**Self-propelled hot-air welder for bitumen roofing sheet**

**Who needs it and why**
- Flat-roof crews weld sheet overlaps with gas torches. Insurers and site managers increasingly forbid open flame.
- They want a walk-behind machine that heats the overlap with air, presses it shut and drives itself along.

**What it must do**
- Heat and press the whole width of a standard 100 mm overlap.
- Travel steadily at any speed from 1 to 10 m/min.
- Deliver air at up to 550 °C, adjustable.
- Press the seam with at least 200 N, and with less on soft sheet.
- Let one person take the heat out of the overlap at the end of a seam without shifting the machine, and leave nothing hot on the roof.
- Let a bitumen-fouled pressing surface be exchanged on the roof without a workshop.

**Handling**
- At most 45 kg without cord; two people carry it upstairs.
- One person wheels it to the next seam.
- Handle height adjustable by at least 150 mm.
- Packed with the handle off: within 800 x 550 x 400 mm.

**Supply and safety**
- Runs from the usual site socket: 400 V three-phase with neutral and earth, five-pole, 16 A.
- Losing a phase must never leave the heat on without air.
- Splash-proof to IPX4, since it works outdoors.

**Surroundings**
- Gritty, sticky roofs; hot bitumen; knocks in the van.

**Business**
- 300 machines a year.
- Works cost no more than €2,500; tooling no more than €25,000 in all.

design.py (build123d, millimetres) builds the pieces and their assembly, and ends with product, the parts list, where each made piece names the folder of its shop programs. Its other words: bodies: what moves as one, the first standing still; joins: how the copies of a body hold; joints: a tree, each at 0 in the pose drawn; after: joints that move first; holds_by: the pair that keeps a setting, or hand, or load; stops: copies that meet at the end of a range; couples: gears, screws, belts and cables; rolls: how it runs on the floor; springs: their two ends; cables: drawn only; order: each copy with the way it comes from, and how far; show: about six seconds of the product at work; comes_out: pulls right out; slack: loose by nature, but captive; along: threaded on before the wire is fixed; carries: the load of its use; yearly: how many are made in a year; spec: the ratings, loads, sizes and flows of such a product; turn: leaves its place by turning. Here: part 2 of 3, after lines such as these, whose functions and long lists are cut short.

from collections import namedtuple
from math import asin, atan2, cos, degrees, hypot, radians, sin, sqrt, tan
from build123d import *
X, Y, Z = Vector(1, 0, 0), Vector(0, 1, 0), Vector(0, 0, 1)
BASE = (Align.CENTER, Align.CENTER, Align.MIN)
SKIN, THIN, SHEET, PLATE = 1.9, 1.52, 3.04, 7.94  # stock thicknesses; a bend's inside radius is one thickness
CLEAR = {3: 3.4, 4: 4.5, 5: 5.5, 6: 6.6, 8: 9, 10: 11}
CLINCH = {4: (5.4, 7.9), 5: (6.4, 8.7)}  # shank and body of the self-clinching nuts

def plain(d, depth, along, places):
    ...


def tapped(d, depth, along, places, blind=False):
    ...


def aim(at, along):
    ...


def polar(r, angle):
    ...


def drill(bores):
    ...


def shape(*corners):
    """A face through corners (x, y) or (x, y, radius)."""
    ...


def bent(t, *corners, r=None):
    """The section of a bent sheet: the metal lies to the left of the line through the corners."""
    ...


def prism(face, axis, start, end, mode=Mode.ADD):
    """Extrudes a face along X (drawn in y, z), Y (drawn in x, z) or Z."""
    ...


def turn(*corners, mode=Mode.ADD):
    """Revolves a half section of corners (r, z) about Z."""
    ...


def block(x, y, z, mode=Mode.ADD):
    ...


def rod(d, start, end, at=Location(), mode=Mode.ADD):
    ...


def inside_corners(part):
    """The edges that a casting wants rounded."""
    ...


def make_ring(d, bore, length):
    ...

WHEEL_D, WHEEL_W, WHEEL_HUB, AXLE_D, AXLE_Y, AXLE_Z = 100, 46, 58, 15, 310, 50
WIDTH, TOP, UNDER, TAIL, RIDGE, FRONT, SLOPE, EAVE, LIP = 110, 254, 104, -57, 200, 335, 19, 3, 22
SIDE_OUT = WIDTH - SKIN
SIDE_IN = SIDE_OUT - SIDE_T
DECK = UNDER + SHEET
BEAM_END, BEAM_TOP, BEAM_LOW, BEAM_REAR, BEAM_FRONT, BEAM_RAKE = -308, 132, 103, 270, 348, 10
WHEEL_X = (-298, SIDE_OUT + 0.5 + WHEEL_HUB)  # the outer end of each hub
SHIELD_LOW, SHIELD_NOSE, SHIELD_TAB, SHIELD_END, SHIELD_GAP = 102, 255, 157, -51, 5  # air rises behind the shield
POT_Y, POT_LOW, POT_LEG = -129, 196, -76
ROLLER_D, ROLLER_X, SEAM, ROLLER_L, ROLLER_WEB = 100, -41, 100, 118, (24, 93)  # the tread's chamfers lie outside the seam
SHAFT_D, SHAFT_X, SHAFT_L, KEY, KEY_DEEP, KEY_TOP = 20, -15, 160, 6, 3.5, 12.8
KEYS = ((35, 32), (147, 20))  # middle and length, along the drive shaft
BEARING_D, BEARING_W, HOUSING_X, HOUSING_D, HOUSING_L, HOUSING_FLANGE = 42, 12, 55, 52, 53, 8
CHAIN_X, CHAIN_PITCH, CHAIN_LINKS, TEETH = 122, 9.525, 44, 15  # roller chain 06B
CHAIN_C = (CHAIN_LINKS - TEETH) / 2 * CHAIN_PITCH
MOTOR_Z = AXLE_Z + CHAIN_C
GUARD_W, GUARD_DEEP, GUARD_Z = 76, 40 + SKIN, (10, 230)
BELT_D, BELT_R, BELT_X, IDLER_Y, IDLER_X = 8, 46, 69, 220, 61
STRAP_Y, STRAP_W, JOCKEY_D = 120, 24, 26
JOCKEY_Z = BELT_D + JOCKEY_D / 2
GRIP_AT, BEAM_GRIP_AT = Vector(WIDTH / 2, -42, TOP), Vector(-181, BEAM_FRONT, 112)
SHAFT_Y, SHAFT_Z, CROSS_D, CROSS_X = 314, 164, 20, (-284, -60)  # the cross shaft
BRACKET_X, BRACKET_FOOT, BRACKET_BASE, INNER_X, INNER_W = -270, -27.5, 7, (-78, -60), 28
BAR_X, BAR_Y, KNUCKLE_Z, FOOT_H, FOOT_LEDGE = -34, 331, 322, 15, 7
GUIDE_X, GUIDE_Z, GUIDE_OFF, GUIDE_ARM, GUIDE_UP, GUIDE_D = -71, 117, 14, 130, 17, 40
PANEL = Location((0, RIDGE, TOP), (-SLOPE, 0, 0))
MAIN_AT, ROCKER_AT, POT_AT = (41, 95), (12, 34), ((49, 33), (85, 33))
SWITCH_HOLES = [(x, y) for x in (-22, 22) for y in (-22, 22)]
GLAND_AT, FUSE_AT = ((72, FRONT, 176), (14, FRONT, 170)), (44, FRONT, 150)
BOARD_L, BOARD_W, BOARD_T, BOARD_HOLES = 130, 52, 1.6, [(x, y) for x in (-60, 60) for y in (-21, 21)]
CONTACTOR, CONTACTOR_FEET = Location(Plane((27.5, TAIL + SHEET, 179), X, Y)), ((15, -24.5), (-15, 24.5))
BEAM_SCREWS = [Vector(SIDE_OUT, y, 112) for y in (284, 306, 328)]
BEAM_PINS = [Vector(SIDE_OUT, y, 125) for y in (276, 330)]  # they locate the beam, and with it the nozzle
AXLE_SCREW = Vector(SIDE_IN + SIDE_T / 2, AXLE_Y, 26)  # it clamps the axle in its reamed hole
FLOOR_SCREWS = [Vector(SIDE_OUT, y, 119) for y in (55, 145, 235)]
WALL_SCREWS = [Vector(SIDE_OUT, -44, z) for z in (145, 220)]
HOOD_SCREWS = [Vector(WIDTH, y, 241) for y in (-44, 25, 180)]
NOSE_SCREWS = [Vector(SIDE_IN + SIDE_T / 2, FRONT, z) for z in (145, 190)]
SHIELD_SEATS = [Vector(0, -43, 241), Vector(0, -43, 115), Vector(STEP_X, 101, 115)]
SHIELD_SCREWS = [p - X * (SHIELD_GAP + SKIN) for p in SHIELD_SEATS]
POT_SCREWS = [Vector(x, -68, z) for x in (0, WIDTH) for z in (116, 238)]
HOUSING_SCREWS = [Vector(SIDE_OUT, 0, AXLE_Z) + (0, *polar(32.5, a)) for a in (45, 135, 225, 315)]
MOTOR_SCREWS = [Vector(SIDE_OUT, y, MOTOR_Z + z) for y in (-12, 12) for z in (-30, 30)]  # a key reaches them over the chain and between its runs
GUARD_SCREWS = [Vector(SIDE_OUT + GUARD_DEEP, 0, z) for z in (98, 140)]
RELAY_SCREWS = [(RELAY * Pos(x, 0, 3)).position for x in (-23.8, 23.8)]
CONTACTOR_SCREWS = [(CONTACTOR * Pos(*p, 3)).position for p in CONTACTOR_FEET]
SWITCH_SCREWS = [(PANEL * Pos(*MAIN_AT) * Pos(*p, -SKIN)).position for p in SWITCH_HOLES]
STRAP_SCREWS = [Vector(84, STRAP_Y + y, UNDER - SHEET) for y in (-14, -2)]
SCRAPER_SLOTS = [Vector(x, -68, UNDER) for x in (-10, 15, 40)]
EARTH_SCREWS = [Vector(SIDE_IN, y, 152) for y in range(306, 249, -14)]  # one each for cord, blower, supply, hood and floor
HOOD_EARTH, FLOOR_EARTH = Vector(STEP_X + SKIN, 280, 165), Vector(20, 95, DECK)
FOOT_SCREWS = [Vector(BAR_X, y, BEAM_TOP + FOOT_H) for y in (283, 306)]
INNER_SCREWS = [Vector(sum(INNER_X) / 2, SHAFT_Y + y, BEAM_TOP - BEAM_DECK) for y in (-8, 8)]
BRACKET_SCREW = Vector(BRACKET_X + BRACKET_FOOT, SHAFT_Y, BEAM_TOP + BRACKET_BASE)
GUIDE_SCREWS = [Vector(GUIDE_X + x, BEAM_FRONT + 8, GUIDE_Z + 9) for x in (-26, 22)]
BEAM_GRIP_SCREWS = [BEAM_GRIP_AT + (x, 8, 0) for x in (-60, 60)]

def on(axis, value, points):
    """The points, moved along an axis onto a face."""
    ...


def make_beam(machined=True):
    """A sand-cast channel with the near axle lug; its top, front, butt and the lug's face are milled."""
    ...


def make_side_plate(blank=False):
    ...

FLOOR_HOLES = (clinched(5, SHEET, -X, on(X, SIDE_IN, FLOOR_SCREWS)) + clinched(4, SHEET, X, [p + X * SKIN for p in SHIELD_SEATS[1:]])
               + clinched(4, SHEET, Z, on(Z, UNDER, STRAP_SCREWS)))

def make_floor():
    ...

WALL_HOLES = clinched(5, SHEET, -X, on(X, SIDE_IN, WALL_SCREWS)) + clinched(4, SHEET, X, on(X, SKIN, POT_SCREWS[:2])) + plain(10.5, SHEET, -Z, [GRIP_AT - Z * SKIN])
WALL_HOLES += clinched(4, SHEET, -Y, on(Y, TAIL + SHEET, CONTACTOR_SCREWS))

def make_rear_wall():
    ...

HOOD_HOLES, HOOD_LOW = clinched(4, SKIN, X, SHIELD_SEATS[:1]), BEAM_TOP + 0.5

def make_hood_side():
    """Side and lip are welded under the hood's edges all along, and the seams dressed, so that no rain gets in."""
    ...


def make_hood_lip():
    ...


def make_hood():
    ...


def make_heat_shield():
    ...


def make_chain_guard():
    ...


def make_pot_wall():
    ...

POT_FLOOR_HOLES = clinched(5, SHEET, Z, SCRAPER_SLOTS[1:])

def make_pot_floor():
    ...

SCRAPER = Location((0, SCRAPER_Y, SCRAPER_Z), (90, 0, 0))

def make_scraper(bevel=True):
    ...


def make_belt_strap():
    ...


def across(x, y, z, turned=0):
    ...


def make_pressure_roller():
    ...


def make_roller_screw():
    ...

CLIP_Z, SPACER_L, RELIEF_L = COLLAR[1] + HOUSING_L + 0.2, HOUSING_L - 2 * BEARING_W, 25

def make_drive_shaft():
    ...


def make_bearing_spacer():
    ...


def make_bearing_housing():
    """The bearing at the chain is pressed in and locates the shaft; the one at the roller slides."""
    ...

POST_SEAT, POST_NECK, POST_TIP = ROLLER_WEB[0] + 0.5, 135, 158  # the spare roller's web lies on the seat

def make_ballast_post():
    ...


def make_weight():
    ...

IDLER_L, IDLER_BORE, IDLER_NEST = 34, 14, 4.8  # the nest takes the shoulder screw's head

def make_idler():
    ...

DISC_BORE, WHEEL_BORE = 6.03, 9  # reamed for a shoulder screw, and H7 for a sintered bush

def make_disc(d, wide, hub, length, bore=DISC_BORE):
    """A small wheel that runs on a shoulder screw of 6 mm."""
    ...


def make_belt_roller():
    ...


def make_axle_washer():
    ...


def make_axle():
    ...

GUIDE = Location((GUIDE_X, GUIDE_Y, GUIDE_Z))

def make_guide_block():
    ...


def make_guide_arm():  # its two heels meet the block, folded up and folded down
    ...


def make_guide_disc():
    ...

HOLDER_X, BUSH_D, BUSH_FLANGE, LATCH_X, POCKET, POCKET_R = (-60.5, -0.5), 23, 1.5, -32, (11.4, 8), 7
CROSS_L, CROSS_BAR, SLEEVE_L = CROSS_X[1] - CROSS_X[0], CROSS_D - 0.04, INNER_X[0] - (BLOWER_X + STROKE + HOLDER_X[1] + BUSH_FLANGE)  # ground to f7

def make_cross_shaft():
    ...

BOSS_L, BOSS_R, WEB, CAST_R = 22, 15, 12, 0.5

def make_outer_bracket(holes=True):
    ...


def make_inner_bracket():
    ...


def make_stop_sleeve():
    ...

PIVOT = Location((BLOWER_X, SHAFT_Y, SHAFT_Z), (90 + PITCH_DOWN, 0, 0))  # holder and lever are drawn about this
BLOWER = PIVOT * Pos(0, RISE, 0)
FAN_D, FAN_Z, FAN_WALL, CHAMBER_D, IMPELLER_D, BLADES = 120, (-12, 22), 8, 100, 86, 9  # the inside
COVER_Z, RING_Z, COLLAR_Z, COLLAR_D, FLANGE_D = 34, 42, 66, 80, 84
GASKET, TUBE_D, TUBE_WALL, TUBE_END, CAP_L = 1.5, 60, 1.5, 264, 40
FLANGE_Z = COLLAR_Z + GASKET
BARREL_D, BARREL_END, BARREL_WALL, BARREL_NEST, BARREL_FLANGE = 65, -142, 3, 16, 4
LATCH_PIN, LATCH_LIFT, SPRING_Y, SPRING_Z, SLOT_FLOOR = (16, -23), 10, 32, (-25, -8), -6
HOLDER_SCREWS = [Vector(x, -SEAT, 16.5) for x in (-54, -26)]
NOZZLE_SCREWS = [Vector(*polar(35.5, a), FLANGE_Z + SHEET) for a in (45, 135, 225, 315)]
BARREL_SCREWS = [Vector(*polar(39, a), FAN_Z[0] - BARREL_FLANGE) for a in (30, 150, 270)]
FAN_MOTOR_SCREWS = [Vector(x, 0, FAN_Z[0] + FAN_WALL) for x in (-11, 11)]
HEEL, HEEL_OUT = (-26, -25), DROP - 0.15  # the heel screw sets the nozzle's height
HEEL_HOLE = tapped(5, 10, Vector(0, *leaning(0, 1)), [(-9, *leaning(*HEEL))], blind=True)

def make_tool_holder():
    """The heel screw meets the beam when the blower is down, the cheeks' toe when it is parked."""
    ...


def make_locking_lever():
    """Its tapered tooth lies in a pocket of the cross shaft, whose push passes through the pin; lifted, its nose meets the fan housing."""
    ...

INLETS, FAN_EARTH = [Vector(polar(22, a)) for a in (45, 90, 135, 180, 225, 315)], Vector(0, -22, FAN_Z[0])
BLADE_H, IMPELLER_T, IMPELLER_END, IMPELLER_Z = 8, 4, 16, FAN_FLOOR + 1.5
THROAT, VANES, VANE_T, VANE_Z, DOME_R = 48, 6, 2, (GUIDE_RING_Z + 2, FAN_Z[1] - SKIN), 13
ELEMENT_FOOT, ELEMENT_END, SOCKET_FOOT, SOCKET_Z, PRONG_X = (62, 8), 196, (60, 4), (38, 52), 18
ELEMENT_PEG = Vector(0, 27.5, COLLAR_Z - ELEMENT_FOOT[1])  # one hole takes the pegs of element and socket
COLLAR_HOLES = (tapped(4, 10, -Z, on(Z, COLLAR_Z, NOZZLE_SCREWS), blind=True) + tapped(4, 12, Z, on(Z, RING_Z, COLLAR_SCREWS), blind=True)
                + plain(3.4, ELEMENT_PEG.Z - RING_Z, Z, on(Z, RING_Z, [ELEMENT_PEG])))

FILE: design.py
def make_element_collar():
    r, seat, depth = COLLAR_D / 2, ELEMENT_FOOT[0] / 2 + 0.3, COLLAR_Z - ELEMENT_FOOT[1]
    nest, back = SOCKET_FOOT[0] / 2 + 0.3, RING_Z + SOCKET_FOOT[1]
    with BuildPart() as collar:
        turn((THROAT / 2, back), (nest, back), (nest, RING_Z), (r - 0.5, RING_Z), (r, RING_Z + 0.5), (r, COLLAR_Z), (seat, COLLAR_Z), (seat, depth), (THROAT / 2, depth))
        drill(COLLAR_HOLES)
    return collar.part

BARREL_LID, SHUTTER_TURN, SHUTTER_HUB, HUB_L, SLOTS, NEST_R = BARREL_END + BARREL_NEST, 17, 28, 5.7, 8, 29


def air_slots(z):
    """Eight sectors, cut through a lid that starts at z."""
    for a in range(0, 360, 360 // SLOTS):
        prism(shape(*[polar(r, a + b) for r, b in ((17, -14), (26, -14), (26.5, 0), (26, 14), (17, 14))]), "Z", z, z + BARREL_WALL, Mode.SUBTRACT)


def make_motor_barrel():
    r, foot, top = BARREL_D / 2, FAN_Z[0], BARREL_LID + BARREL_WALL
    with BuildPart() as barrel:
        turn((NEST_R + 2, foot), (44, foot), (43.9, foot - BARREL_FLANGE), (r + 1.2, foot - BARREL_FLANGE, 1), (r - 1, BARREL_END, 1.5), (NEST_R + 0.3, BARREL_END),
             (NEST_R, BARREL_LID, 0.5), (SHUTTER_HUB / 2, BARREL_LID, 0.5), (SHUTTER_HUB / 2 - 0.05, BARREL_LID - HUB_L), (10.3, BARREL_LID - HUB_L), (10.2, top), (NEST_R, top, 1))
        extrude(Plane.XY.offset(foot) * -shape((36, -9), (59.5, -9, 3), (59.5, 9, 3), (36, 9)), amount=BARREL_FLANGE, taper=1.5)
        air_slots(BARREL_LID)
        prism(shape((-3, BARREL_END), (3, BARREL_END), (2, BARREL_LID), (-2, BARREL_LID)), "Y", -r - 1, 1 - NEST_R, Mode.SUBTRACT)  # rain runs out here
        rod(3, BARREL_LID - BARREL_WALL, BARREL_LID, Pos(*polar(NEST_R - 0.5, 22.5)))  # the shutter's stop
        drill(plain(CLEAR[4], BARREL_FLANGE, Z, BARREL_SCREWS))
    return barrel.part


def make_air_shutter():
    r, face = NEST_R - 0.4, BARREL_LID - BARREL_WALL
    with BuildPart() as shutter:
        rod(2 * r, face, BARREL_LID)
        rod(SHUTTER_HUB + 0.8, face, BARREL_LID, mode=Mode.SUBTRACT)
        air_slots(face)
        with BuildSketch(Plane.XY.offset(face)):
            SlotArc(Edge.make_circle(r - 0.1, start_angle=22.5 - SHUTTER_TURN, end_angle=22.5), 3.3)
        extrude(amount=BARREL_WALL, mode=Mode.SUBTRACT)
        with Locations(Rot(0, 0, 112.5)):
            block((20, r - 1), (-1.5, 1.5), (face - 8, face))
    return shutter.part


# ---------------------------------------------------------------- nozzle: TIG-welded stainless steel
SOLE_Z, SHOE_IN, SHOE_OUT, SHOE_Y, SHOE_KNEE, SHOE_RISE, SHOE_R, OUTLET = 0.5, -48, -195, (78, 197), (110, 162), 3, 3.5, (96, 4)
DUCT_D, DUCT_HOLE, DUCT_Z, DUCT_LEAN, DUCT_START = 32, 32.4, 235, 25, 23
SHOE_PLAN = [(SHOE_IN, SHOE_Y[0]), (SHOE_IN, SHOE_Y[1]), (SHOE_IN - SEAM, SHOE_Y[1]), (SHOE_OUT, SHOE_KNEE[1]), (SHOE_OUT, SHOE_KNEE[0]), (SHOE_IN - OUTLET[0] - 5.5, SHOE_Y[0])]
SHOE_FLANKS = 25, 20, 65, 65, 65  # along these sides; the upper sheet rides up the first two
SHOE_FLOOR = SOLE_Z + THIN
SHOE_TOP = Location((0, SHOE_Y[0], SHOE_FLOOR + OUTLET[1]), (SHOE_RISE, 0, 0))
DUCT_WAY = Vector(*polar(1, DUCT_LEAN - 90))
DUCT = BLOWER * Location(Plane((0, 0, DUCT_Z), Z, DUCT_WAY))
ARM_PIN, ARM_APEX, ARM_WHEEL, ARM_WHEEL_D, BLADE_W, BLADE_END = (155, 32), (195, 53), 246, 40, 18, -60
ARM_X, ARM_PIN_D, ARM_PIN_L = -190, 8, 34
LUG_IN, LUG_EDGE = ARM_X + 2 * SHEET, 13  # the lug's edge, from the pin's centre


def make_nozzle_flange():
    with BuildPart() as flange:
        rod(FLANGE_D, FLANGE_Z, FLANGE_Z + SHEET)
        drill(plain(CLEAR[4], SHEET, -Z, NOZZLE_SCREWS) + plain(TUBE_D - 2 * TUBE_WALL, SHEET, Z, [(0, 0, FLANGE_Z)]))
    return flange.part


def make_nozzle_tube():
    with BuildPart() as tube:
        rod(TUBE_D, FLANGE_Z + SHEET, TUBE_END)
        rod(TUBE_D - 2 * TUBE_WALL, FLANGE_Z, TUBE_END, mode=Mode.SUBTRACT)
        drill(plain(DUCT_HOLE, TUBE_D, DUCT_WAY, [(0, 0, DUCT_Z)]))
    return tube.part


CAP_TIP = 17  # inside radius of the nose; a wider arc leads to it


def cap_line(off):
    """The nose's section, off outside its mandrel, from the rim to the tip."""
    r, run = TUBE_D / 2 - THIN, CAP_L - THIN - CAP_TIP
    wide = (run ** 2 + r ** 2 - CAP_TIP ** 2) / (2 * (r - CAP_TIP))
    joint = Vector(0, run) + Vector(wide - r, run).normalized() * (CAP_TIP + off)
    return [RadiusArc((r + off, 0), joint, -wide - off), RadiusArc(joint, (0, run + CAP_TIP + off), -CAP_TIP - off)]


def make_nozzle_cap():
    with BuildPart() as cap:
        with BuildSketch(Plane.XZ):
            with BuildLine():
                inside, outside = cap_line(0), cap_line(THIN)
                Line(inside[0] @ 0, outside[0] @ 0)
                Line(inside[1] @ 1, outside[1] @ 1)
            make_face()
        revolve(axis=Axis.Z)
    return cap.part


DUCT_CUT = Plane(DUCT.inverse() * SHOE_TOP * Pos(0, 0, THIN))


def make_nozzle_duct():
    with BuildPart() as duct:
        rod(DUCT_D, DUCT_START, 160)
        rod(DUCT_D - 2 * TUBE_WALL, DUCT_START, 160, mode=Mode.SUBTRACT)
        split(bisect_by=DUCT_CUT)
    return duct.part


def shoe_plan():
    return shape(*[(*p, r) if r else p for p, r in zip(SHOE_PLAN, (0, 7, 0, 0, 0, 0))])


def shoe_form(off):
    """What lies under the shoe's top, grown by off. It runs on past the slot and below the sole."""
    with BuildPart() as form:
        block((SHOE_OUT - 40, SHOE_IN + 40), (SHOE_Y[0] - 10, SHOE_Y[1] + 40), (-4, 20))
        split(bisect_by=Plane(SHOE_TOP).offset(off), keep=Keep.BOTTOM)
        for a, b, angle in zip(SHOE_PLAN, SHOE_PLAN[1:], SHOE_FLANKS):
            out, up = polar(1, 90 - angle)
            split(bisect_by=Plane((*a, SHOE_FLOOR), z_dir=(Vector(b) - a).normalized().cross(Z) * out + Z * up).offset(off - THIN), keep=Keep.BOTTOM)
        fillet(form.edges().filter_by(lambda e: e.center().Z > -3.9 and e.center().Y > SHOE_Y[0] - 9.9), SHOE_R + off)
    return form.part


def make_shoe_sole():
    with BuildPart() as sole:
        prism(shoe_plan(), "Z", SOLE_Z, SHOE_FLOOR)
        with Locations((SHOE_IN - SEAM / 2 - 2, 155, SOLE_Z)):
            with GridLocations(18, 24, 5, 2):  # these preheat the lower sheet
                Cylinder(1.5, THIN, align=BASE, mode=Mode.SUBTRACT)
    return sole.part


def duct_mouth():
    """Where the duct's bore meets the outside of the shoe's top."""
    return Face((DUCT * make_nozzle_duct()).faces().filter_by(GeomType.PLANE).sort_by(Axis.Z)[0].inner_wires()[0])


def make_shoe_top():
    """Pressed; its rim is ground flat and welded to the sole, which leaves the slot open at the back."""
    form, hollow, mouth = shoe_form(THIN), shoe_form(0), duct_mouth()
    with BuildPart() as top:
        add(form)
        add(hollow, mode=Mode.SUBTRACT)
        prism(shoe_plan(), "Z", SHOE_FLOOR, 20, Mode.INTERSECT)
        extrude(mouth, amount=2 * THIN, dir=-Z, both=True, mode=Mode.SUBTRACT)
    return top.part


def make_shoe_lug():
    y, z = ARM_PIN
    rear, front = (tuple((SHOE_TOP * Pos(0, y - SHOE_Y[0] + k, THIN)).position)[1:] for k in (-LUG_EDGE, 3))
    with BuildPart() as lug:
        prism(shape(rear, front, (y + LUG_EDGE, z - 6, 10), (y + LUG_EDGE, z + LUG_EDGE, 12), (rear[0], z + LUG_EDGE, 12)), "X", LUG_IN - SHEET, LUG_IN)
        drill(plain(8.1, SHEET, -X, [(LUG_IN, y, z)]))
    return lug.part


def make_arm_pin():
    return make_ring(ARM_PIN_D, 0, ARM_PIN_L)


def make_lifting_arm():
    """Carries the nozzle's wheel; the upper sheet runs under its blade, which keeps a curled edge off the blower."""
    (y, z), (apex, top), half, low = ARM_PIN, ARM_APEX, BLADE_W / 2, ARM_WHEEL_D / 2
    knee = top - 2 * SHEET
    with BuildPart() as arm:
        prism(shape((y - 14, z + 3, 6), (y - 4, z - 14, 6), (apex, top - 22, 12), (ARM_WHEEL + 2, low - 11, 5), (ARM_WHEEL + 11, low + 4, 5), (apex + half + 4, knee - 1),
                    (apex + half, knee - 1), (apex + half, knee), (apex - half, knee), (apex - half, knee - 1), (y + 14, knee - 1)), "X", ARM_X, ARM_X + SHEET)
        prism(bent(SHEET, (BLADE_END, top), (ARM_X, top), (ARM_X, top - 10)), "Y", apex - half, apex + half)
        prism(shape((BLADE_END, apex - half), (BLADE_END, apex + half), (BLADE_END - 5, apex + half)), "Z", 0, top, Mode.SUBTRACT)
        drill(plain(8.4, SHEET, X, [(ARM_X, y, z)]) + plain(5.2, SHEET, X, [(ARM_X, ARM_WHEEL, low)]))
    return arm.part


HUB_HOLE = tapped(4, 6, -X, [(8, 0, 6.5)])


def make_arm_hub():
    with BuildPart() as hub:
        turn((4.1, 0), (8, 0), (8, 12.5), (7.5, 13), (4.1, 13))
        drill(HUB_HOLE)
    return hub.part


def make_nozzle_wheel():
    return make_disc(ARM_WHEEL_D, 3, 14, 9.7, bore=WHEEL_BORE)


# ---------------------------------------------------------------- guide bar: z runs up the bar from the knuckle
BAR_TILT, BAR_D, BAR_WALL, STEM_D, STEM_WALL, EXTEND = 28, 30, 2, 25, 1.5, 200
KNUCKLE_R, NECK, SPIGOT, BAR_FOLD = 16, (17, 27), 12, 92
BAR_END, CLAMP_Z, STEM_START, CROSSBAR_Z, CROSSBAR_L, GRIP_X, GRIP_L = 435, (396, 454), 90, 475, 260, 25, 112
BAR = Location((BAR_X, BAR_Y, KNUCKLE_Z), (-BAR_TILT, 0, 0))
POST_L = KNUCKLE_Z - NECK[1] - BEAM_TOP - FOOT_H
STOP_Z, STOP_BOSS, STOP_SLOT, CAM_AT, CAM_OPEN, PAD, PAD_T = 410, 22.5, 5.6, (-24, 443), 180, (14, 12), 4
# A steel pin in the lever's paddle locks the height in a row of holes. It lies square to the line from the pivot, so the load can't open the lever
COLLAR_OD, LOCK_D, LOCK_L, LOCK_STEP, LOCK_AT = 36, 6, 22, 25, Vector(0, (STEM_WALL - STEM_D) / 2, CAM_AT[1] - 38)
LOCK_WAY = Vector(0, *polar(1, degrees(atan2(LOCK_AT.Y - CAM_AT[0], CAM_AT[1] - LOCK_AT.Z))))
LOCK_TAIL = LOCK_AT + LOCK_WAY * (4 - LOCK_L)
POCKET_Z, POCKET_DEEP, CLIP_AT = (48, 188), 60, 318
FOOT_HOLES, FOOT_VENT = plain(CLEAR[8], FOOT_H, -Z, [(0, p.Y - BAR_Y, FOOT_H) for p in FOOT_SCREWS]), plain(4.5, FOOT_H, -Z, [(0, 0, FOOT_H)])


def make_foot():
    rear, front, half = FOOT_SCREWS[0].Y - BAR_Y - 11, 17, 17
    with BuildPart() as foot:
        prism(shape((-half, rear, 2), (half, rear, 2), (half, front, 2), (-half, front, 2)), "Z", 0, FOOT_H)
        block((-half, 6 - half), (rear, -half - 5), (FOOT_LEDGE, FOOT_H), Mode.SUBTRACT)
        fillet(foot.edges().filter_by(Axis.Z).filter_by(lambda e: abs(e.center().X - 6 + half) + abs(e.center().Y + half + 5) < 0.01), 5)
        drill(FOOT_HOLES + FOOT_VENT)
    return foot.part


KNUCKLE_T, KNUCKLE_WEB = 17, 10
RIDGE_PITCH, RIDGE_SLOPE, RIDGE_FREE = 15, 0.065, 2.5  # radial teeth on the faces; two turns of the lever let them pass
LOWER_HOLE, UPPER_HOLE = plain(CLEAR[8], KNUCKLE_WEB, -X, [(0, 0, 0)]), tapped(8, KNUCKLE_WEB, -X, [(0, 0, 0)])


def ridge_section(r, angle, side):
    """Across a tooth (side 1) or a gap (side -1) of a knuckle."""
    return Face(Wire.make_polygon([(0 if k else side * RIDGE_SLOPE * r, *polar(r, angle + k * RIDGE_PITCH / 4)) for k in (-1, 0, 1)]))


def make_knuckle(bores=()):
    """Two of one casting make the toothed tilt joint; a nose meets the other's shoulder in work, and one with the bar folded back."""
    spigot = BAR_D / 2 - BAR_WALL - 0.15
    with BuildPart() as knuckle:
        turn((0, NECK[0]), (BAR_D / 2, NECK[0]), (BAR_D / 2, NECK[1]), (spigot, NECK[1]), (spigot, NECK[1] + SPIGOT - 1), (spigot - 1, NECK[1] + SPIGOT), (0, NECK[1] + SPIGOT))
        rod(2 * KNUCKLE_R, -KNUCKLE_T, 0, across(0, 0, 0))
        prism(shape((-9, 0), (9, 0), (9, NECK[0]), (-9, NECK[0])), "X", -11.5, 0)
        for side, angle in ((1, BAR_TILT), (-1, -BAR_FOLD)):
            prism(Rot(0, 0, angle) * shape((0, 0), (4 * side, 0.05 - NECK[0]), (10 * side, 0.05 - NECK[0]), (12 * side, -8)), "X", -9, 0)
        rod(16, -KNUCKLE_T, -KNUCKLE_WEB, across(0, 0, 0), Mode.SUBTRACT)
        fillet(inside_corners(knuckle.part).filter_by_position(Axis.Z, -KNUCKLE_R, KNUCKLE_R), CAST_R)
        rod(16.6, -1, 0, across(0, 0, 0), Mode.SUBTRACT)
        for angle in range(0, 360, RIDGE_PITCH):
            for side, radii, mode in ((1, (8.5, KNUCKLE_R - 0.3), Mode.ADD), (-1, (8, KNUCKLE_R + 0.4), Mode.SUBTRACT)):
                loft([ridge_section(r, angle + BAR_TILT / 2 - side * RIDGE_PITCH / 4, side) for r in radii], ruled=True, mode=mode)
        drill(bores)
    return knuckle.part


def make_lower_knuckle():
    return make_knuckle(LOWER_HOLE)


def make_upper_knuckle():
    return make_knuckle(UPPER_HOLE)


def make_post():
    return make_ring(BAR_D, BAR_D - 2 * BAR_WALL, POST_L)


def make_crossbar():
    return make_ring(STEM_D, STEM_D - 2 * STEM_WALL, CROSSBAR_L)


BAR_HOLE = plain(CLEAR[5], 4, -X, [(BAR_D / 2, 0, STOP_Z)]) + plain(8, 4, Y, [(0, -BAR_D / 2, LOCK_AT.Z - 0.6)])
STEM_HOLES = plain(7.5, 4, Y, [(0, -STEM_D / 2, LOCK_AT.Z - down) for down in range(0, EXTEND + 1, LOCK_STEP)])


def make_outer_tube():
    with BuildPart() as tube:
        rod(BAR_D, NECK[1], BAR_END)
        rod(BAR_D - 2 * BAR_WALL, NECK[1], BAR_END, mode=Mode.SUBTRACT)
        drill(BAR_HOLE)
    return tube.part

STEM_END = CROSSBAR_Z - 6


def make_inner_tube():
    with BuildPart() as tube:
        rod(STEM_D, STEM_START, STEM_END)
        rod(STEM_D - 2 * STEM_WALL, STEM_START, STEM_END, mode=Mode.SUBTRACT)
        rod(STEM_D, -STEM_D, STEM_D, across(0, 0, CROSSBAR_Z), Mode.SUBTRACT)
        with BuildSketch(Plane.YZ):  # the stop screw's slot
            with Locations((0, STOP_Z - EXTEND / 2)):
                SlotCenterToCenter(EXTEND - 0.4, STOP_SLOT, rotation=90)
        extrude(amount=STEM_D, mode=Mode.SUBTRACT)
        drill(STEM_HOLES)
    return tube.part


def make_brush_pocket():
    half = BAR_D / 2 + THIN
    with BuildPart() as pocket:
        prism(bent(THIN, (-half, 0), (-half, -POCKET_DEEP), (half, -POCKET_DEEP), (half, 0)), "Z", POCKET_Z[0] + 2 * THIN + 1, POCKET_Z[1])
        prism(bent(THIN, (-POCKET_DEEP, POCKET_Z[0] + 10), (-POCKET_DEEP, POCKET_Z[0]), (-20, POCKET_Z[0])), "X", 2 * THIN - half, half - 2 * THIN)
    return pocket.part


def make_clamp_collar():
    (y, z), (low, high) = CAM_AT, CLAMP_Z
    with BuildPart() as collar:
        rod(COLLAR_OD, low, high)
        prism(shape((0, z - 11), (y - 7, z - 11, 6), (y - 7, high, 6), (0, high)), "X", -14, 14)
        rod(12, 0, STOP_BOSS, across(0, 0, STOP_Z))
        block((-8, 8), (y - 8, -15.5), (z - 11, high), Mode.SUBTRACT)
        block((-PAD[0] / 2, PAD[0] / 2), (y, 0), (z - PAD[1] / 2, z + PAD[1] / 2), Mode.SUBTRACT)
        rod(BAR_D + 0.4, low, BAR_END, mode=Mode.SUBTRACT)
        rod(STEM_D + 0.6, low, high, mode=Mode.SUBTRACT)
        drill(plain(6, 9, -X, [(STOP_BOSS, 0, STOP_Z)]) + plain(4, 28, X, [(-14, *CAM_AT)]) + plain(8, 8, Y, [(0, -COLLAR_OD / 2, LOCK_AT.Z - 1.4)]))
    return collar.part

def make_clamp_lever():
    """About its pin. The cam is past centre when the paddle lies on the collar."""
    paddle = -CAM_AT[0] - COLLAR_OD / 2 - 0.1
    with BuildPart() as lever:
        rod(15, -6.6, 6.6, across(0, 1, 0.4))
        prism(shape((-7, 0), (-9, -14), (3, -14), (3, 0)), "X", -7.6, 7.6)
        prism(shape((-13, -9, 5), (13, -9, 5), (13, paddle, 2), (-13, paddle, 2)), "Z", -50, -13.5)
        fillet(lever.faces().sort_by(Axis.Z)[0].edges(), 1.9)
        drill(plain(4.4, 16, X, [(-8, 0, 0)]) + plain(LOCK_D, LOCK_L, LOCK_WAY, [LOCK_TAIL - (0, *CAM_AT)]))
    return lever.part


def make_clamp_pad():
    with BuildPart() as pad:
        Box(PAD[0] + 0.4, PAD[1] + 0.4, PAD_T, align=BASE)  # squeezed into the collar's window
    return pad.part


def make_control_board():
    with BuildPart() as board:
        Box(BOARD_L, BOARD_W, BOARD_T, align=BASE)
        drill(plain(3.2, BOARD_T, Z, BOARD_HOLES))
    return board.part


# ---------------------------------------------------------------- bought parts
HEADS = {"ISO4762": {4: (7, 4), 5: (8.5, 5), 6: (10, 6), 8: (13, 8)}, "ISO7380": {3: (5.7, 1.65), 4: (7.6, 2.2), 5: (9.5, 2.75), 6: (10.5, 3.3)}}
HEXAGON = {5: 8, 6: 10, 7: 10, 8: 13, 12: 15, 20: 24}  # across flats


def hexagon(flats, start, end, mode=Mode.ADD):
    prism(shape(*[polar(flats / sqrt(3), a) for a in range(0, 360, 60)]), "Z", start, end, mode)


def make_screw(name):
    standard, (d, length) = name.split()[0], map(int, name.split(" M")[1].split("x"))
    with BuildPart() as screw:
        rod(d, -length, 0)
        top = 0
        if standard in HEADS:
            wide, top = HEADS[standard][d]
            dome = [(wide / 2, 0.4), (0.36 * wide, 0.75 * top), (0.22 * wide, top)] if standard == "ISO7380" else [(wide / 2, top, 0.4)]
            turn((0, 0), (wide / 2, 0), *dome, (0, top))
        elif standard == "ISO10642":
            turn((0, 0), (1.12 * d, 0), (0, -1.12 * d))
        hexagon(d * (0.8 if standard == "ISO4762" else 0.55), top - 0.35 * d, top, Mode.SUBTRACT)
    return screw.part


def make_nut(d, high):
    with BuildPart() as nut:
        hexagon(HEXAGON[d], 0, high)
        rod(d, 0, high, mode=Mode.SUBTRACT)
    return nut.part


SHOULDERS = {6: (5, 9.5, 10, 4.5), 8: (6, 11, 13, 5.5), 10: (8, 13, 16, 7)}  # ISO 7379: thread, its length, head, its height


def make_shoulder_screw(d, length):
    thread, tail, head, high = SHOULDERS[d]
    with BuildPart() as screw:
        turn((0, -tail), (thread / 2, -tail), (thread / 2, 0), (d / 2, 0), (d / 2, length), (head / 2, length), (head / 2, length + high, 0.5), (0, length + high))
        hexagon(d / 2, length + high / 2, length + high, Mode.SUBTRACT)
    return screw.part


def make_turned(*corners):
    with BuildPart() as piece:
        turn(*corners)
    return piece.part


def make_key(length):
    with BuildPart() as key:
        with BuildSketch():
            SlotOverall(length, KEY)
        extrude(amount=KEY)
        chamfer(key.faces().filter_by(Plane.XY).edges(), 0.3)
    return key.part


def make_weld_nut():
    with BuildPart() as nut:
        hexagon(14, 0, 6.5)
        rod(10.4, -0.8, 0)
        rod(8, -0.8, 6.5, mode=Mode.SUBTRACT)
    return nut.part


def make_standoff():
    with BuildPart() as standoff:
        hexagon(8, 0, GUARD_DEEP - SKIN)
        rod(5, -8, 0)
        rod(5, GUARD_DEEP - SKIN - 10, GUARD_DEEP, mode=Mode.SUBTRACT)
    return standoff.part


def make_spring_pin(d, length=30):
    r = d / 2
    with BuildPart() as pin:
        turn((0.6 * r, 0), (0.8 * r, 0), (r, 0.75), (r, length - 0.75), (0.8 * r, length), (0.6 * r, length))
        block((-0.25, 0.25), (-r, 0), (0, length), Mode.SUBTRACT)
    return pin.part


def make_circlip():
    with BuildPart() as clip:
        add(make_ring(24.2, 19, 1.2))
        block((-1.8, 1.8), (-13, 0), (0, 1.2), Mode.SUBTRACT)
    return clip.part


CHAIN_R = CHAIN_PITCH / 2 / sin(radians(180 / TEETH))


def make_sprocket(bore, key, key_top):
    with BuildPart() as sprocket:
        with BuildSketch(Plane.XY.offset(-2.65)):
            Circle(24.85)
            for r, seat in ((CHAIN_R, 3.3), (CHAIN_R + 2.5, 4.3)):
                with PolarLocations(r, TEETH):
                    Circle(seat, mode=Mode.SUBTRACT)
        extrude(amount=5.3)
        rod(34, 0, 22.35)
        rod(bore, -3, 23, mode=Mode.SUBTRACT)
        block((0, key_top), (-key / 2, key / 2), (-3, 23), Mode.SUBTRACT)
        drill(tapped(6, 12, -Y, [(0, 17, 12.5)]))
    return sprocket.part


def make_chain():
    run, half = CHAIN_C / CHAIN_PITCH, CHAIN_LINKS // 2
    pins = [Vector(k * CHAIN_PITCH, CHAIN_R) if k < run else Vector(CHAIN_C, 0) + polar(CHAIN_R, 90 - (k - run) * 360 / TEETH) for k in range(half)]
    with BuildPart() as chain:
        with BuildSketch(Plane.XY.offset(2.9), Plane.XY.offset(-5.4)):
            with Locations((CHAIN_C / 2, 0)):
                SlotCenterToCenter(CHAIN_C, 2 * CHAIN_R + 8.2)
                SlotCenterToCenter(CHAIN_C, 2 * CHAIN_R - 8.2, mode=Mode.SUBTRACT)
        extrude(amount=2.5)
        with Locations(*pins, *[Vector(CHAIN_C, 0) - p for p in pins]):
            Cylinder(3.175, 6)
    return chain.part


def make_belt():
    with BuildPart() as belt:
        with BuildSketch(mode=Mode.PRIVATE) as path:
            with Locations((0, IDLER_Y / 2)):
                SlotCenterToCenter(IDLER_Y, 2 * BELT_R, rotation=90)
        with BuildSketch(Plane.XZ):
            with Locations((BELT_R, 0)):
                Circle(BELT_D / 2)
        sweep(path=path.wire())
    return belt.part


def make_gear_motor():
    with BuildPart() as motor:
        rod(70, -44, -6, across(0, 0, 0))
        rod(52, 20, 135, aim((-32, 0, -22), Y))
        rod(36, 135, 160, aim((-32, 0, -22), Y))  # tachogenerator
        bosses = [p - (SIDE_OUT, 0, MOTOR_Z) for p in MOTOR_SCREWS]
        for p in bosses:
            rod(12, -20, 0, across(*p))
        block((-46, -18), (160, 166), (-24, -20))  # terminals
        drill(tapped(6, 14, -X, bosses) + plain(15.1, 30, -X, [(0, 0, 0)]))
    return motor.part


def make_gear_motor_shaft():
    with BuildPart() as shaft:
        rod(15, -30, 49.6)
        block((5, 9.5), (-2.5, 2.5), (26, 46))
    return shaft.part


def make_blower_motor():
    with BuildPart() as motor:
        turn((4.05, 2), (5.99, 2), (5.99, 0), (15, 0), (15, -10), (23, -14), (23, -84), (0, -84), (0, -20), (4.05, -20))
        block((-14, 14), (-1, 1), (-90, -84))  # terminals
        drill(tapped(4, 9, -Z, on(Z, 0, FAN_MOTOR_SCREWS)))
    return motor.part


FAN_SHOULDER, FAN_NUT = IMPELLER_Z + BLADE_H, IMPELLER_Z + IMPELLER_END


def make_blower_motor_shaft():
    return make_turned((0, FAN_Z[0] - 20), (4, FAN_Z[0] - 20), (4, FAN_SHOULDER), (3, FAN_SHOULDER), (3, FAN_NUT + 6.5), (0, FAN_NUT + 6.5))


def make_socket():
    """A ring with a bridge; the air passes on both sides of it."""
    back = RING_Z + SOCKET_FOOT[1]
    with BuildPart() as socket:
        add(make_ring(SOCKET_FOOT[0], THROAT - 4, SOCKET_FOOT[1]).moved(Pos(0, 0, RING_Z)))
        block((0.8 - THROAT / 2, THROAT / 2 - 0.8), (-5, 5), SOCKET_Z)
        rod(3, back, back + 4, Pos(0, ELEMENT_PEG.Y))
        for x in (-PRONG_X, PRONG_X):
            block((x - 1, x + 1), (-2, 2), (RING_Z, SOCKET_Z[1]), Mode.SUBTRACT)  # spring contacts
    return socket.part


def make_screen():
    with BuildPart() as screen:
        add(make_ring(2 * NEST_R - 2.4, 20.4, 1))
        for a in range(0, 360, 10):
            prism(shape(*[polar(r, a + b) for r, b in ((17, -3), (26, -3), (26, 3), (17, 3))]), "Z", 0, 1, Mode.SUBTRACT)
    return screen.part


def make_element():
    foot = COLLAR_Z - ELEMENT_FOOT[1]
    with BuildPart() as element:
        turn((4, foot), (ELEMENT_FOOT[0] / 2, foot), (ELEMENT_FOOT[0] / 2, COLLAR_Z), (26, COLLAR_Z), (26, ELEMENT_END - 6), (28, ELEMENT_END - 6), (28, ELEMENT_END), (4, ELEMENT_END))
        drill(plain(13, ELEMENT_END, Z, [polar(17, a) for a in range(30, 360, 60)]))
        for x in (-PRONG_X, PRONG_X):
            block((x - 1, x + 1), (-2, 2), (foot - 14, foot))  # prongs
        rod(3, -4, 0, Pos(ELEMENT_PEG))
    return element.part


def make_gasket():
    with BuildPart() as gasket:
        add(make_ring(FLANGE_D, TUBE_D - 2 * TUBE_WALL, GASKET))
        drill(plain(CLEAR[4], GASKET, Z, on(Z, 0, NOZZLE_SCREWS)))
    return gasket.part


CORD_D, CORE_D = 14, 3.6  # mains cord and blower cable are H07RN-F with five cores of 2.5 mm2; the mains wires in the hood have that section too


def make_gland():
    with BuildPart() as gland:
        turn((CORD_D / 2, -14), (10, -14), (10, 0), (17, 0), (17, 1.5), (11, 1.5), (11, 22, 3.5), (CORD_D / 2, 22))
        hexagon(24, 1.5, 7)
        rod(CORD_D, 0, 8, mode=Mode.SUBTRACT)
    return gland.part


def make_box(length, width, high, bores=()):
    with BuildPart() as box:
        Box(length, width, high, align=BASE)
        drill(bores)
    return box.part


def make_earth_terminal():
    with BuildPart() as terminal:
        add(make_ring(10, 5.3, 1))
        block((4, 14), (-2, 2), (0, 1))
    return terminal.part


def make_relay():
    with BuildPart() as relay:
        Box(60, 45, 23, align=BASE)
        for x in (-23.8, 23.8):
            drill(plain(CLEAR[4], 3, Z, [(x, 0, 0)]) + plain(10, 20, Z, [(x, 0, 3)]))
    return relay.part


def make_contactor():
    with BuildPart() as contactor:
        Box(45, 58, 3, align=BASE)
        Box(45, 40, 57, align=BASE)
        drill(plain(CLEAR[4], 3, Z, [(*p, 0) for p in CONTACTOR_FEET]))
    return contactor.part


def make_main_switch():
    with BuildPart() as switch:
        prism(shape((-28, -28, 3), (28, -28, 3), (28, 28, 3), (-28, 28, 3)), "Z", 0, 7)
        rod(44, -48, 0)
        drill(tapped(4, 6.5, Z, SWITCH_HOLES) + plain(8.1, 15, -Z, [(0, 0, 7)]))
    return switch.part


def make_main_knob():
    with BuildPart() as knob:
        turn((0, -8), (4, -8), (4, 7.2), (21, 7.2), (20, 14, 2), (0, 14))
        prism(shape((-25, 7.2), (23, 7.2), (23, 16), (12, 37, 4), (-23, 37, 4)), "Y", -7, 7)
    return knob.part


def make_rocker_frame():
    with BuildPart() as frame:
        prism(shape((-16, -23, 3), (16, -23, 3), (16, 23, 3), (-16, 23, 3)), "Z", 0, 8)
        block((-11, 11), (-15, 15), (-22, 0))
        block((-11.6, 11.6), (-4, 4), (-SKIN - 2, -SKIN))  # snap barbs
        block((-9.2, 9.2), (-13.5, 13.5), (-6, 8), Mode.SUBTRACT)
    return frame.part


def make_rocker():
    with BuildPart() as rocker:
        prism(shape((-11, 0), (11, 0), (12, 10), (0, 10), (-11, 13.5)), "X", -9.2, 9.2)
    return rocker.part


def make_knob():
    with BuildPart() as knob:
        turn((3, 4), (6.5, 4), (6.5, 0.5), (9.5, 0.5), (9.5, 4.5), (7.5, 6), (6.5, 23, 1.5), (0, 23), (0, 18), (3, 18))
        with PolarLocations(7.6, 12):
            add(Solid.make_cylinder(0.9, 15, Plane.XY.offset(7)), mode=Mode.SUBTRACT)
    return knob.part


def make_carrying_grip():
    with BuildPart() as grip:
        prism(shape((-46, 31, 3), (-14, 31, 8), (-10, 4), (10, 4), (14, 31, 8), (46, 31, 3), (46, 42, 3), (0, 48, 150), (-46, 42, 3)), "Y", -9, 9)
        fillet(grip.faces().filter_by(Plane.XZ).edges(), 2)
        rod(8, -14, 4)
    return grip.part


def make_beam_grip():
    """A bridge handle; its screws go in from the front, through the legs."""
    with BuildPart() as grip:
        prism(shape((-70, 0), (-50, 0), (-50, 32, 8), (50, 32, 8), (50, 0), (70, 0), (70, 46, 10), (-70, 46, 10)), "Z", -12, 12)
        fillet(grip.faces().filter_by(Plane.XY).edges().filter_by(lambda e: e.center().Y > 1), 3)
        drill(plain(CLEAR[6], 8, Y, [(x, 0, 0) for x in (-60, 60)]) + plain(11, 38, Y, [(x, 8, 0) for x in (-60, 60)]))
    return grip.part


def make_clamping_lever():
    with BuildPart() as lever:
        turn((4, 0), (6.75, 0), (6.75, 8), (9, 8), (10, 34, 3), (0, 34), (0, 14), (4, 14))
        for x, z, wide, thick in ((0, 26, 17, 14), (-56, 46, 13, 9), (-63, 48.5, 10, 7)):
            with BuildSketch(Plane.YZ.offset(x)):
                with Locations((0, z)):
                    RectangleRounded(wide, thick, 3)
        loft(ruled=True)
    return lever.part


def make_bar_grip():
    with BuildPart() as grip:
        with BuildSketch(Plane.XZ):
            with BuildLine():
                ThreePointArc((15, 0), (18, 55), (15.5, GRIP_L - 8))
                TangentArc((15.5, GRIP_L - 8), (6, GRIP_L), tangent=(-0.1, 1))
                Polyline((6, GRIP_L), (0, GRIP_L), (0, CROSSBAR_L / 2 - GRIP_X), (12.1, CROSSBAR_L / 2 - GRIP_X), (12.1, 0), (15, 0))  # stretched onto the tube
            make_face()
        revolve(axis=Axis.Z)
        with PolarLocations(17.9, 12, 15):
            add(Solid.make_cylinder(1.6, GRIP_L), mode=Mode.SUBTRACT)
    return grip.part


CLIP_EYE = Vector(0, CORD_D / 2 + 8, CORD_D / 2 + 2)


def make_cord_clip():
    with BuildPart() as clip:
        rod(CORD_D + 4, -6, 6, across(*CLIP_EYE))
        block((-6, 6), (-7, CLIP_EYE.Y), (0, 2))
        drill(plain(CORD_D, 12, X, [CLIP_EYE - X * 6]) + plain(5.3, 2, Z, [(0, 0, 0)]))
    return clip.part


def make_plug():
    with BuildPart() as plug:
        turn((0, -52), (27, -52), (31, -62, 3), (31, -100), (28.5, -100), (28.5, -142), (25.5, -142), (25.5, -106), (0, -106))
        prism(shape((28, -100), (41, -92, 4), (41, -72, 4), (28, -62)), "Y", -7, 7)
        for a in range(0, 360, 72):
            rod(5, -138, -106, Pos(*polar(13.25, a)))  # pins of the five-pole 16 A CEE plug
    return plug.part


WHEELS = [aim((x, AXLE_Y, AXLE_Z), way) for x, way in zip(WHEEL_X, (X, -X))]
SHAFT = across(SHAFT_X, 0, AXLE_Z, 6)
SPROCKETS = across(CHAIN_X, 0, AXLE_Z, 6), across(CHAIN_X, 0, MOTOR_Z, -6)
BEARINGS = [across(HOUSING_X + x, 0, AXLE_Z) for x in (0, HOUSING_L - BEARING_W)]
BALLAST = Location((WIDTH / 2, POT_Y, DECK))
SPARE = BALLAST * Pos(0, 0, POST_SEAT - ROLLER_WEB[0])
GUIDE_HUB = GUIDE.position + (PLATE, *polar(GUIDE_ARM, GUIDE_UP))
NOZZLE_HUB = Vector(ARM_X, ARM_WHEEL, ARM_WHEEL_D / 2)
JOCKEY = Vector(IDLER_X + SHEET, STRAP_Y, JOCKEY_Z)
ARM_HUB = Location(Plane((ARM_X, *ARM_PIN), (0, -1, -0.4), -X))
KNUCKLE = Vector(BAR_X, BAR_Y, KNUCKLE_Z)
CLIP = BAR * Location(Plane((0, BAR_D / 2, CLIP_AT), -X, Y))
MAIN, ROCKER, KNOBS = PANEL * Pos(*MAIN_AT), PANEL * Pos(*ROCKER_AT), [PANEL * Pos(*p) for p in POT_AT]
GLANDS = [aim(p, Y) for p in GLAND_AT] + [BLOWER * aim((0, 0, BARREL_LID - HUB_L), -Z)]
EARTHS = [Location(Plane(p, Z, -X)) for p in EARTH_SCREWS] + [BLOWER * Location(Plane(FAN_EARTH, X, -Z))]
STUDS = [Location(Plane(HOOD_EARTH, -Y, X)), Location(Plane(FLOOR_EARTH, Y, Z))]
HEEL_AT = PIVOT * aim(HEEL_HOLE[0].at, -HEEL_HOLE[0].along)
PLUG = Location((30, 476, 492), (0, 0, 205))
SCREWS = {"Axle screw with thread lock": "ISO10642 M6x16", "Axle set screw with thread lock": "ISO4026 M6x16", "Beam screw": "ISO4762 M8x25", "Chassis screw": "ISO7380 M5x18",
          "Housing screw": "ISO7380 M5x20", "Motor screw": "ISO7380 M6x25", "Sprocket screw with thread lock": "ISO4026 M6x8", "Guard screw": "ISO4762 M5x10", "Earth screw": "ISO7380 M5x10",
          "Board screw": "ISO7380 M3x16", "Supply screw": "ISO7380 M3x5",  # the supply takes 2 mm of screw at most
          "Cover screw with thread lock": "ISO7380 M4x10", "Shield screw with thread lock": "ISO7380 M4x16", "Pot screw with thread lock": "ISO7380 M4x8",
          "Short screw with thread lock": "ISO7380 M4x8", "Scraper screw with thread lock": "ISO7380 M5x8",
          "Foot screw": "ISO4762 M8x25", "Knuckle screw with thread lock": "ISO4762 M8x30", "Stop screw": "ISO4762 M5x12", "Guide screw": "ISO4762 M5x16",
          "Bracket screw": "ISO4762 M6x16", "Mount screw": "ISO7380 M5x20", "Shaft screw": "ISO7380 M5x18", "Bracket set screw": "ISO4026 M6x5", "Sleeve screw": "ISO4026 M5x5",
          "Holder screw": "ISO4762 M5x40", "Heel screw": "ISO7380 M5x12", "Blower screw with thread lock": "ISO7380 M4x12", "Nozzle screw": "ISO4762 M4x14",
          "Fan motor screw with thread lock": "ISO7380 M4x16", "Collar screw": "ISO10642 M4x40", "Arm screw": "ISO4762 M4x6"}
SHORT_SCREWS = (STRAP_SCREWS, -Z), (RELAY_SCREWS, -X), (SWITCH_SCREWS, -Plane(PANEL).z_dir), (CONTACTOR_SCREWS, Y)

def screws(name, places, way, frame=Location()):
    """Copies of a screw whose heads look toward way."""
    screw = make_screw(SCREWS[name])
    return [frame * aim(p, way) * screw for p in places]


def clinch_nuts(d):
    shank, body = CLINCH[d]
    nut = make_turned((d / 2, -0.9), (shank / 2, -0.9), (shank / 2, 0), (body / 2, 0), (body / 2, 2), (d / 2, 2))
    return [aim(b.at + b.along * b.depth, b.along) * nut for b in FLOOR_HOLES + WALL_HOLES + HOOD_HOLES + POT_FLOOR_HOLES if b.d == shank]


def copies(piece, places):
    return [place * piece for place in places]


if __name__ == "__main__":
    rim = WHEEL_D / 2 - 4
    assembly = Compound(children=[
        Location() * make_beam(),  # Beam-1
        Location() * make_side_plate(),  # Side plate-1
        Location() * make_floor(),  # Floor-1
        Location() * make_rear_wall(),  # Rear wall-1
        Location() * make_hood(),  # Hood-1
        Location() * make_hood_side(),  # Hood side-1
        Location() * make_hood_lip(),  # Hood lip-1
        Location() * make_heat_shield(),  # Heat shield-1
        *copies(make_ring(8, 4.3, SHIELD_GAP), [aim(p, -X) for p in SHIELD_SEATS]),  # Shield spacer
        Location() * make_chain_guard(),  # Chain guard-1
        *clinch_nuts(4),  # Small clinch nut
        *clinch_nuts(5),  # Large clinch nut
        *screws("Beam screw", BEAM_SCREWS, X),  # Beam screw
        *copies(make_spring_pin(6), [aim(p, -X) for p in BEAM_PINS]),  # Beam pin

        *screws("Chassis screw", FLOOR_SCREWS + WALL_SCREWS, X),  # Chassis screw
        *screws("Cover screw with thread lock", HOOD_SCREWS, X) + screws("Cover screw with thread lock", NOSE_SCREWS, Y),  # Cover screw with thread lock
        *screws("Shield screw with thread lock", SHIELD_SCREWS, -X),  # Shield screw with thread lock
        *screws("Guard screw", GUARD_SCREWS, X),  # Guard screw
        *copies(make_standoff(), [across(*p) for p in on(X, SIDE_OUT, GUARD_SCREWS)]),  # Guard spacer
        Pos(GRIP_AT) * make_carrying_grip(),  # Carrying grip-1
        Pos(BEAM_GRIP_AT) * make_beam_grip(),  # Beam grip-1
        Pos(GRIP_AT) * make_nut(8, 4),  # Grip nut-1
        aim(GRIP_AT - Z * (SKIN + SHEET), -Z) * make_weld_nut(),  # Weld nut-1
        across(WHEEL_X[0] - 0.2, AXLE_Y, AXLE_Z) * make_axle(),  # Axle-1
        *screws("Axle set screw with thread lock", on(Z, AXLE_Z - AXLE_D / 2 - 16, [AXLE_SCREW]), -Z),  # Axle set screw with thread lock
        *copies(make_turned((19, 0), (23, 0), (25, 3), (rim - 6, 3), (rim - 3, 0), (rim, 0), (rim, WHEEL_W), (19, WHEEL_W)), WHEELS),  # Wheel centre
        *copies(make_turned((rim, 0), (WHEEL_D / 2, 0, 3), (WHEEL_D / 2, WHEEL_W, 3), (rim, WHEEL_W)), WHEELS),  # Wheel tyre
        *copies(make_turned((7.5, 0), (11, 0), (11, 2), (19, 2), (19, WHEEL_W), (11, WHEEL_W), (11, WHEEL_HUB), (7.5, WHEEL_HUB)), WHEELS),  # Wheel bearings
        *copies(make_axle_washer(), [w * aim((0, 0, -0.2), -Z) for w in WHEELS]),  # Axle washer
        *[s for w in WHEELS for s in screws("Axle screw with thread lock", [(0, 0, -4.2)], -Z, w)],  # Axle screw with thread lock
        across(HOUSING_X, 0, AXLE_Z) * make_bearing_housing(),  # Bearing housing-1
        *screws("Housing screw", HOUSING_SCREWS, X),  # Housing screw
        *copies(make_ring(BEARING_D, 27, BEARING_W), BEARINGS),  # Bearing outer ring
        *copies(make_ring(27, SHAFT_D, BEARING_W), BEARINGS),  # Bearing inner ring
        BEARINGS[0] * Pos(0, 0, BEARING_W) * make_bearing_spacer(),  # Bearing spacer-1
        SHAFT * make_drive_shaft(),  # Drive shaft-1
        SHAFT * Pos(0, 0, CLIP_Z) * make_circlip(),  # Circlip-1
        SHAFT * across(SHAFT_D / 2 - KEY_DEEP, 0, KEYS[0][0]) * make_key(KEYS[0][1]),  # Roller key-1
        SHAFT * across(SHAFT_D / 2 - KEY_DEEP, 0, KEYS[1][0]) * make_key(KEYS[1][1]),  # Sprocket key-1
        *copies(make_pressure_roller(), [across(ROLLER_X, 0, AXLE_Z, 6), SPARE]),  # Pressure roller
        Location(Plane((ROLLER_X + ROLLER_WEB[0], 0, AXLE_Z), (0, 0.5, -1), -X)) * make_roller_screw(),  # Roller screw-1
        SPROCKETS[0] * make_sprocket(SHAFT_D, KEY, KEY_TOP),  # Roller sprocket-1
        SPROCKETS[1] * make_sprocket(15, 5, 9.8),  # Motor sprocket-1
        *[s for at, r in zip(SPROCKETS, (SHAFT_D / 2 - 0.02, 7.5)) for s in screws("Sprocket screw with thread lock", [(0, r + 8, 12.5)], Y, at)],  # Sprocket screw with thread lock
        across(CHAIN_X, 0, MOTOR_Z) * make_chain(),  # Chain-1
        Pos(SIDE_IN, 0, MOTOR_Z) * make_gear_motor(),  # Gear motor-1
        across(SIDE_IN, 0, MOTOR_Z, -6) * make_gear_motor_shaft(),  # Gear motor shaft-1
        *copies(make_ring(12, 6.4, 1.6), [across(*p) for p in MOTOR_SCREWS]),  # Motor washer
        *screws("Motor screw", [p + X * 1.6 for p in MOTOR_SCREWS], X),  # Motor screw
        across(IDLER_X, IDLER_Y, AXLE_Z) * make_idler(),  # Idler-1
        *copies(make_ring(IDLER_BORE + 0.03, 10.04, 10), [across(IDLER_X + x, IDLER_Y, AXLE_Z) for x in (IDLER_NEST, IDLER_L - 10)]),  # Idler bush
        aim((SIDE_IN, IDLER_Y, AXLE_Z), -X) * make_shoulder_screw(10, 30),  # Idler screw with thread lock-1
        across(BELT_X, 0, AXLE_Z) * make_belt(),  # Sealing belt-1
        Location() * make_belt_strap(),  # Belt strap-1
        aim(JOCKEY + X * 0.15, X) * make_belt_roller(),  # Belt roller-1
        aim(JOCKEY, X) * make_shoulder_screw(6, 12),  # Belt roller screw-1
        Location() * make_pot_wall(),  # Pot wall-1
        Location() * make_pot_floor(),  # Pot floor-1
        *screws("Pot screw with thread lock", POT_SCREWS[:2], -X) + screws("Pot screw with thread lock", POT_SCREWS[2:], X),  # Pot screw with thread lock
        BALLAST * make_ballast_post(),  # Ballast post-1
        SPARE * Pos(0, 0, ROLLER_L) * make_weight(),  # Weight-1
        SCRAPER * make_scraper(),  # Scraper-1
        *screws("Scraper screw with thread lock", [p - Z * SHEET for p in SCRAPER_SLOTS[1:]], -Z),  # Scraper screw with thread lock
        GUIDE * make_guide_block(),  # Guide block-1
        *screws("Guide screw", GUIDE_SCREWS, Y),  # Guide screw
        GUIDE * make_guide_arm(),  # Guide arm-1
        GUIDE * across(PLATE, 0, 0) * make_ring(16, 8.4, 0.5),  # Wave washer-1
        GUIDE * across(10 - 1.4, 0, 0) * make_ring(14, 8.05, 1.4),  # Support washer-1
        GUIDE * across(0, 0, 0) * make_shoulder_screw(8, 10),  # Guide pivot with thread lock-1
        aim(GUIDE_HUB + X * 19.85, -X) * make_guide_disc(),  # Guide disc-1
        aim(GUIDE_HUB, X) * make_shoulder_screw(6, 20),  # Guide disc screw with thread lock-1
        across(CROSS_X[0], SHAFT_Y, SHAFT_Z) * make_cross_shaft(),  # Cross shaft-1
        Pos(BRACKET_X, SHAFT_Y, SHAFT_Z) * make_outer_bracket(),  # Outer bracket-1
        Pos(INNER_X[0], SHAFT_Y, SHAFT_Z) * make_inner_bracket(),  # Inner bracket-1
        across(INNER_X[0] - SLEEVE_L, SHAFT_Y, SHAFT_Z) * make_stop_sleeve(),  # Stop sleeve-1
        *screws("Bracket screw", [BRACKET_SCREW], Z) + screws("Bracket screw", BEAM_GRIP_SCREWS, Y),  # Bracket screw
        *screws("Mount screw", INNER_SCREWS, -Z),  # Mount screw
        *screws("Shaft screw", [(sum(INNER_X) / 2, SHAFT_Y + INNER_W / 2, SHAFT_Z)], Y),  # Shaft screw
        *screws("Bracket set screw", [(BRACKET_X - 7, SHAFT_Y, SHAFT_Z + BOSS_R)], Z),  # Bracket set screw
        *screws("Sleeve screw", [(INNER_X[0] - SLEEVE_L / 2, SHAFT_Y + 15, SHAFT_Z)], Y),  # Sleeve screw
        PIVOT * make_tool_holder(),  # Tool holder-1
        *copies(make_turned((10.015, -15), (BUSH_D / 2 + 0.015, -15), (BUSH_D / 2 + 0.015, 0), (15, 0), (15, BUSH_FLANGE), (10.015, BUSH_FLANGE)),
                [PIVOT * aim((x, 0, 0), way) for x, way in zip(HOLDER_X, (-X, X))]),  # Holder bush
        *screws("Holder screw", HOLDER_SCREWS, -Y, PIVOT),  # Holder screw
        *screws("Heel screw", [Z * (HEEL_OUT + HEEL[1] - HEADS["ISO7380"][5][1])], Z, HEEL_AT),  # Heel screw
        HEEL_AT * make_nut(5, 2.7),  # Heel nut-1
        PIVOT * Pos(LATCH_X, 0, 0) * make_locking_lever(),  # Locking lever-1
        PIVOT * across(LATCH_X - 8, *LATCH_PIN) * make_ring(5, 0, 16),  # Lever pin-1
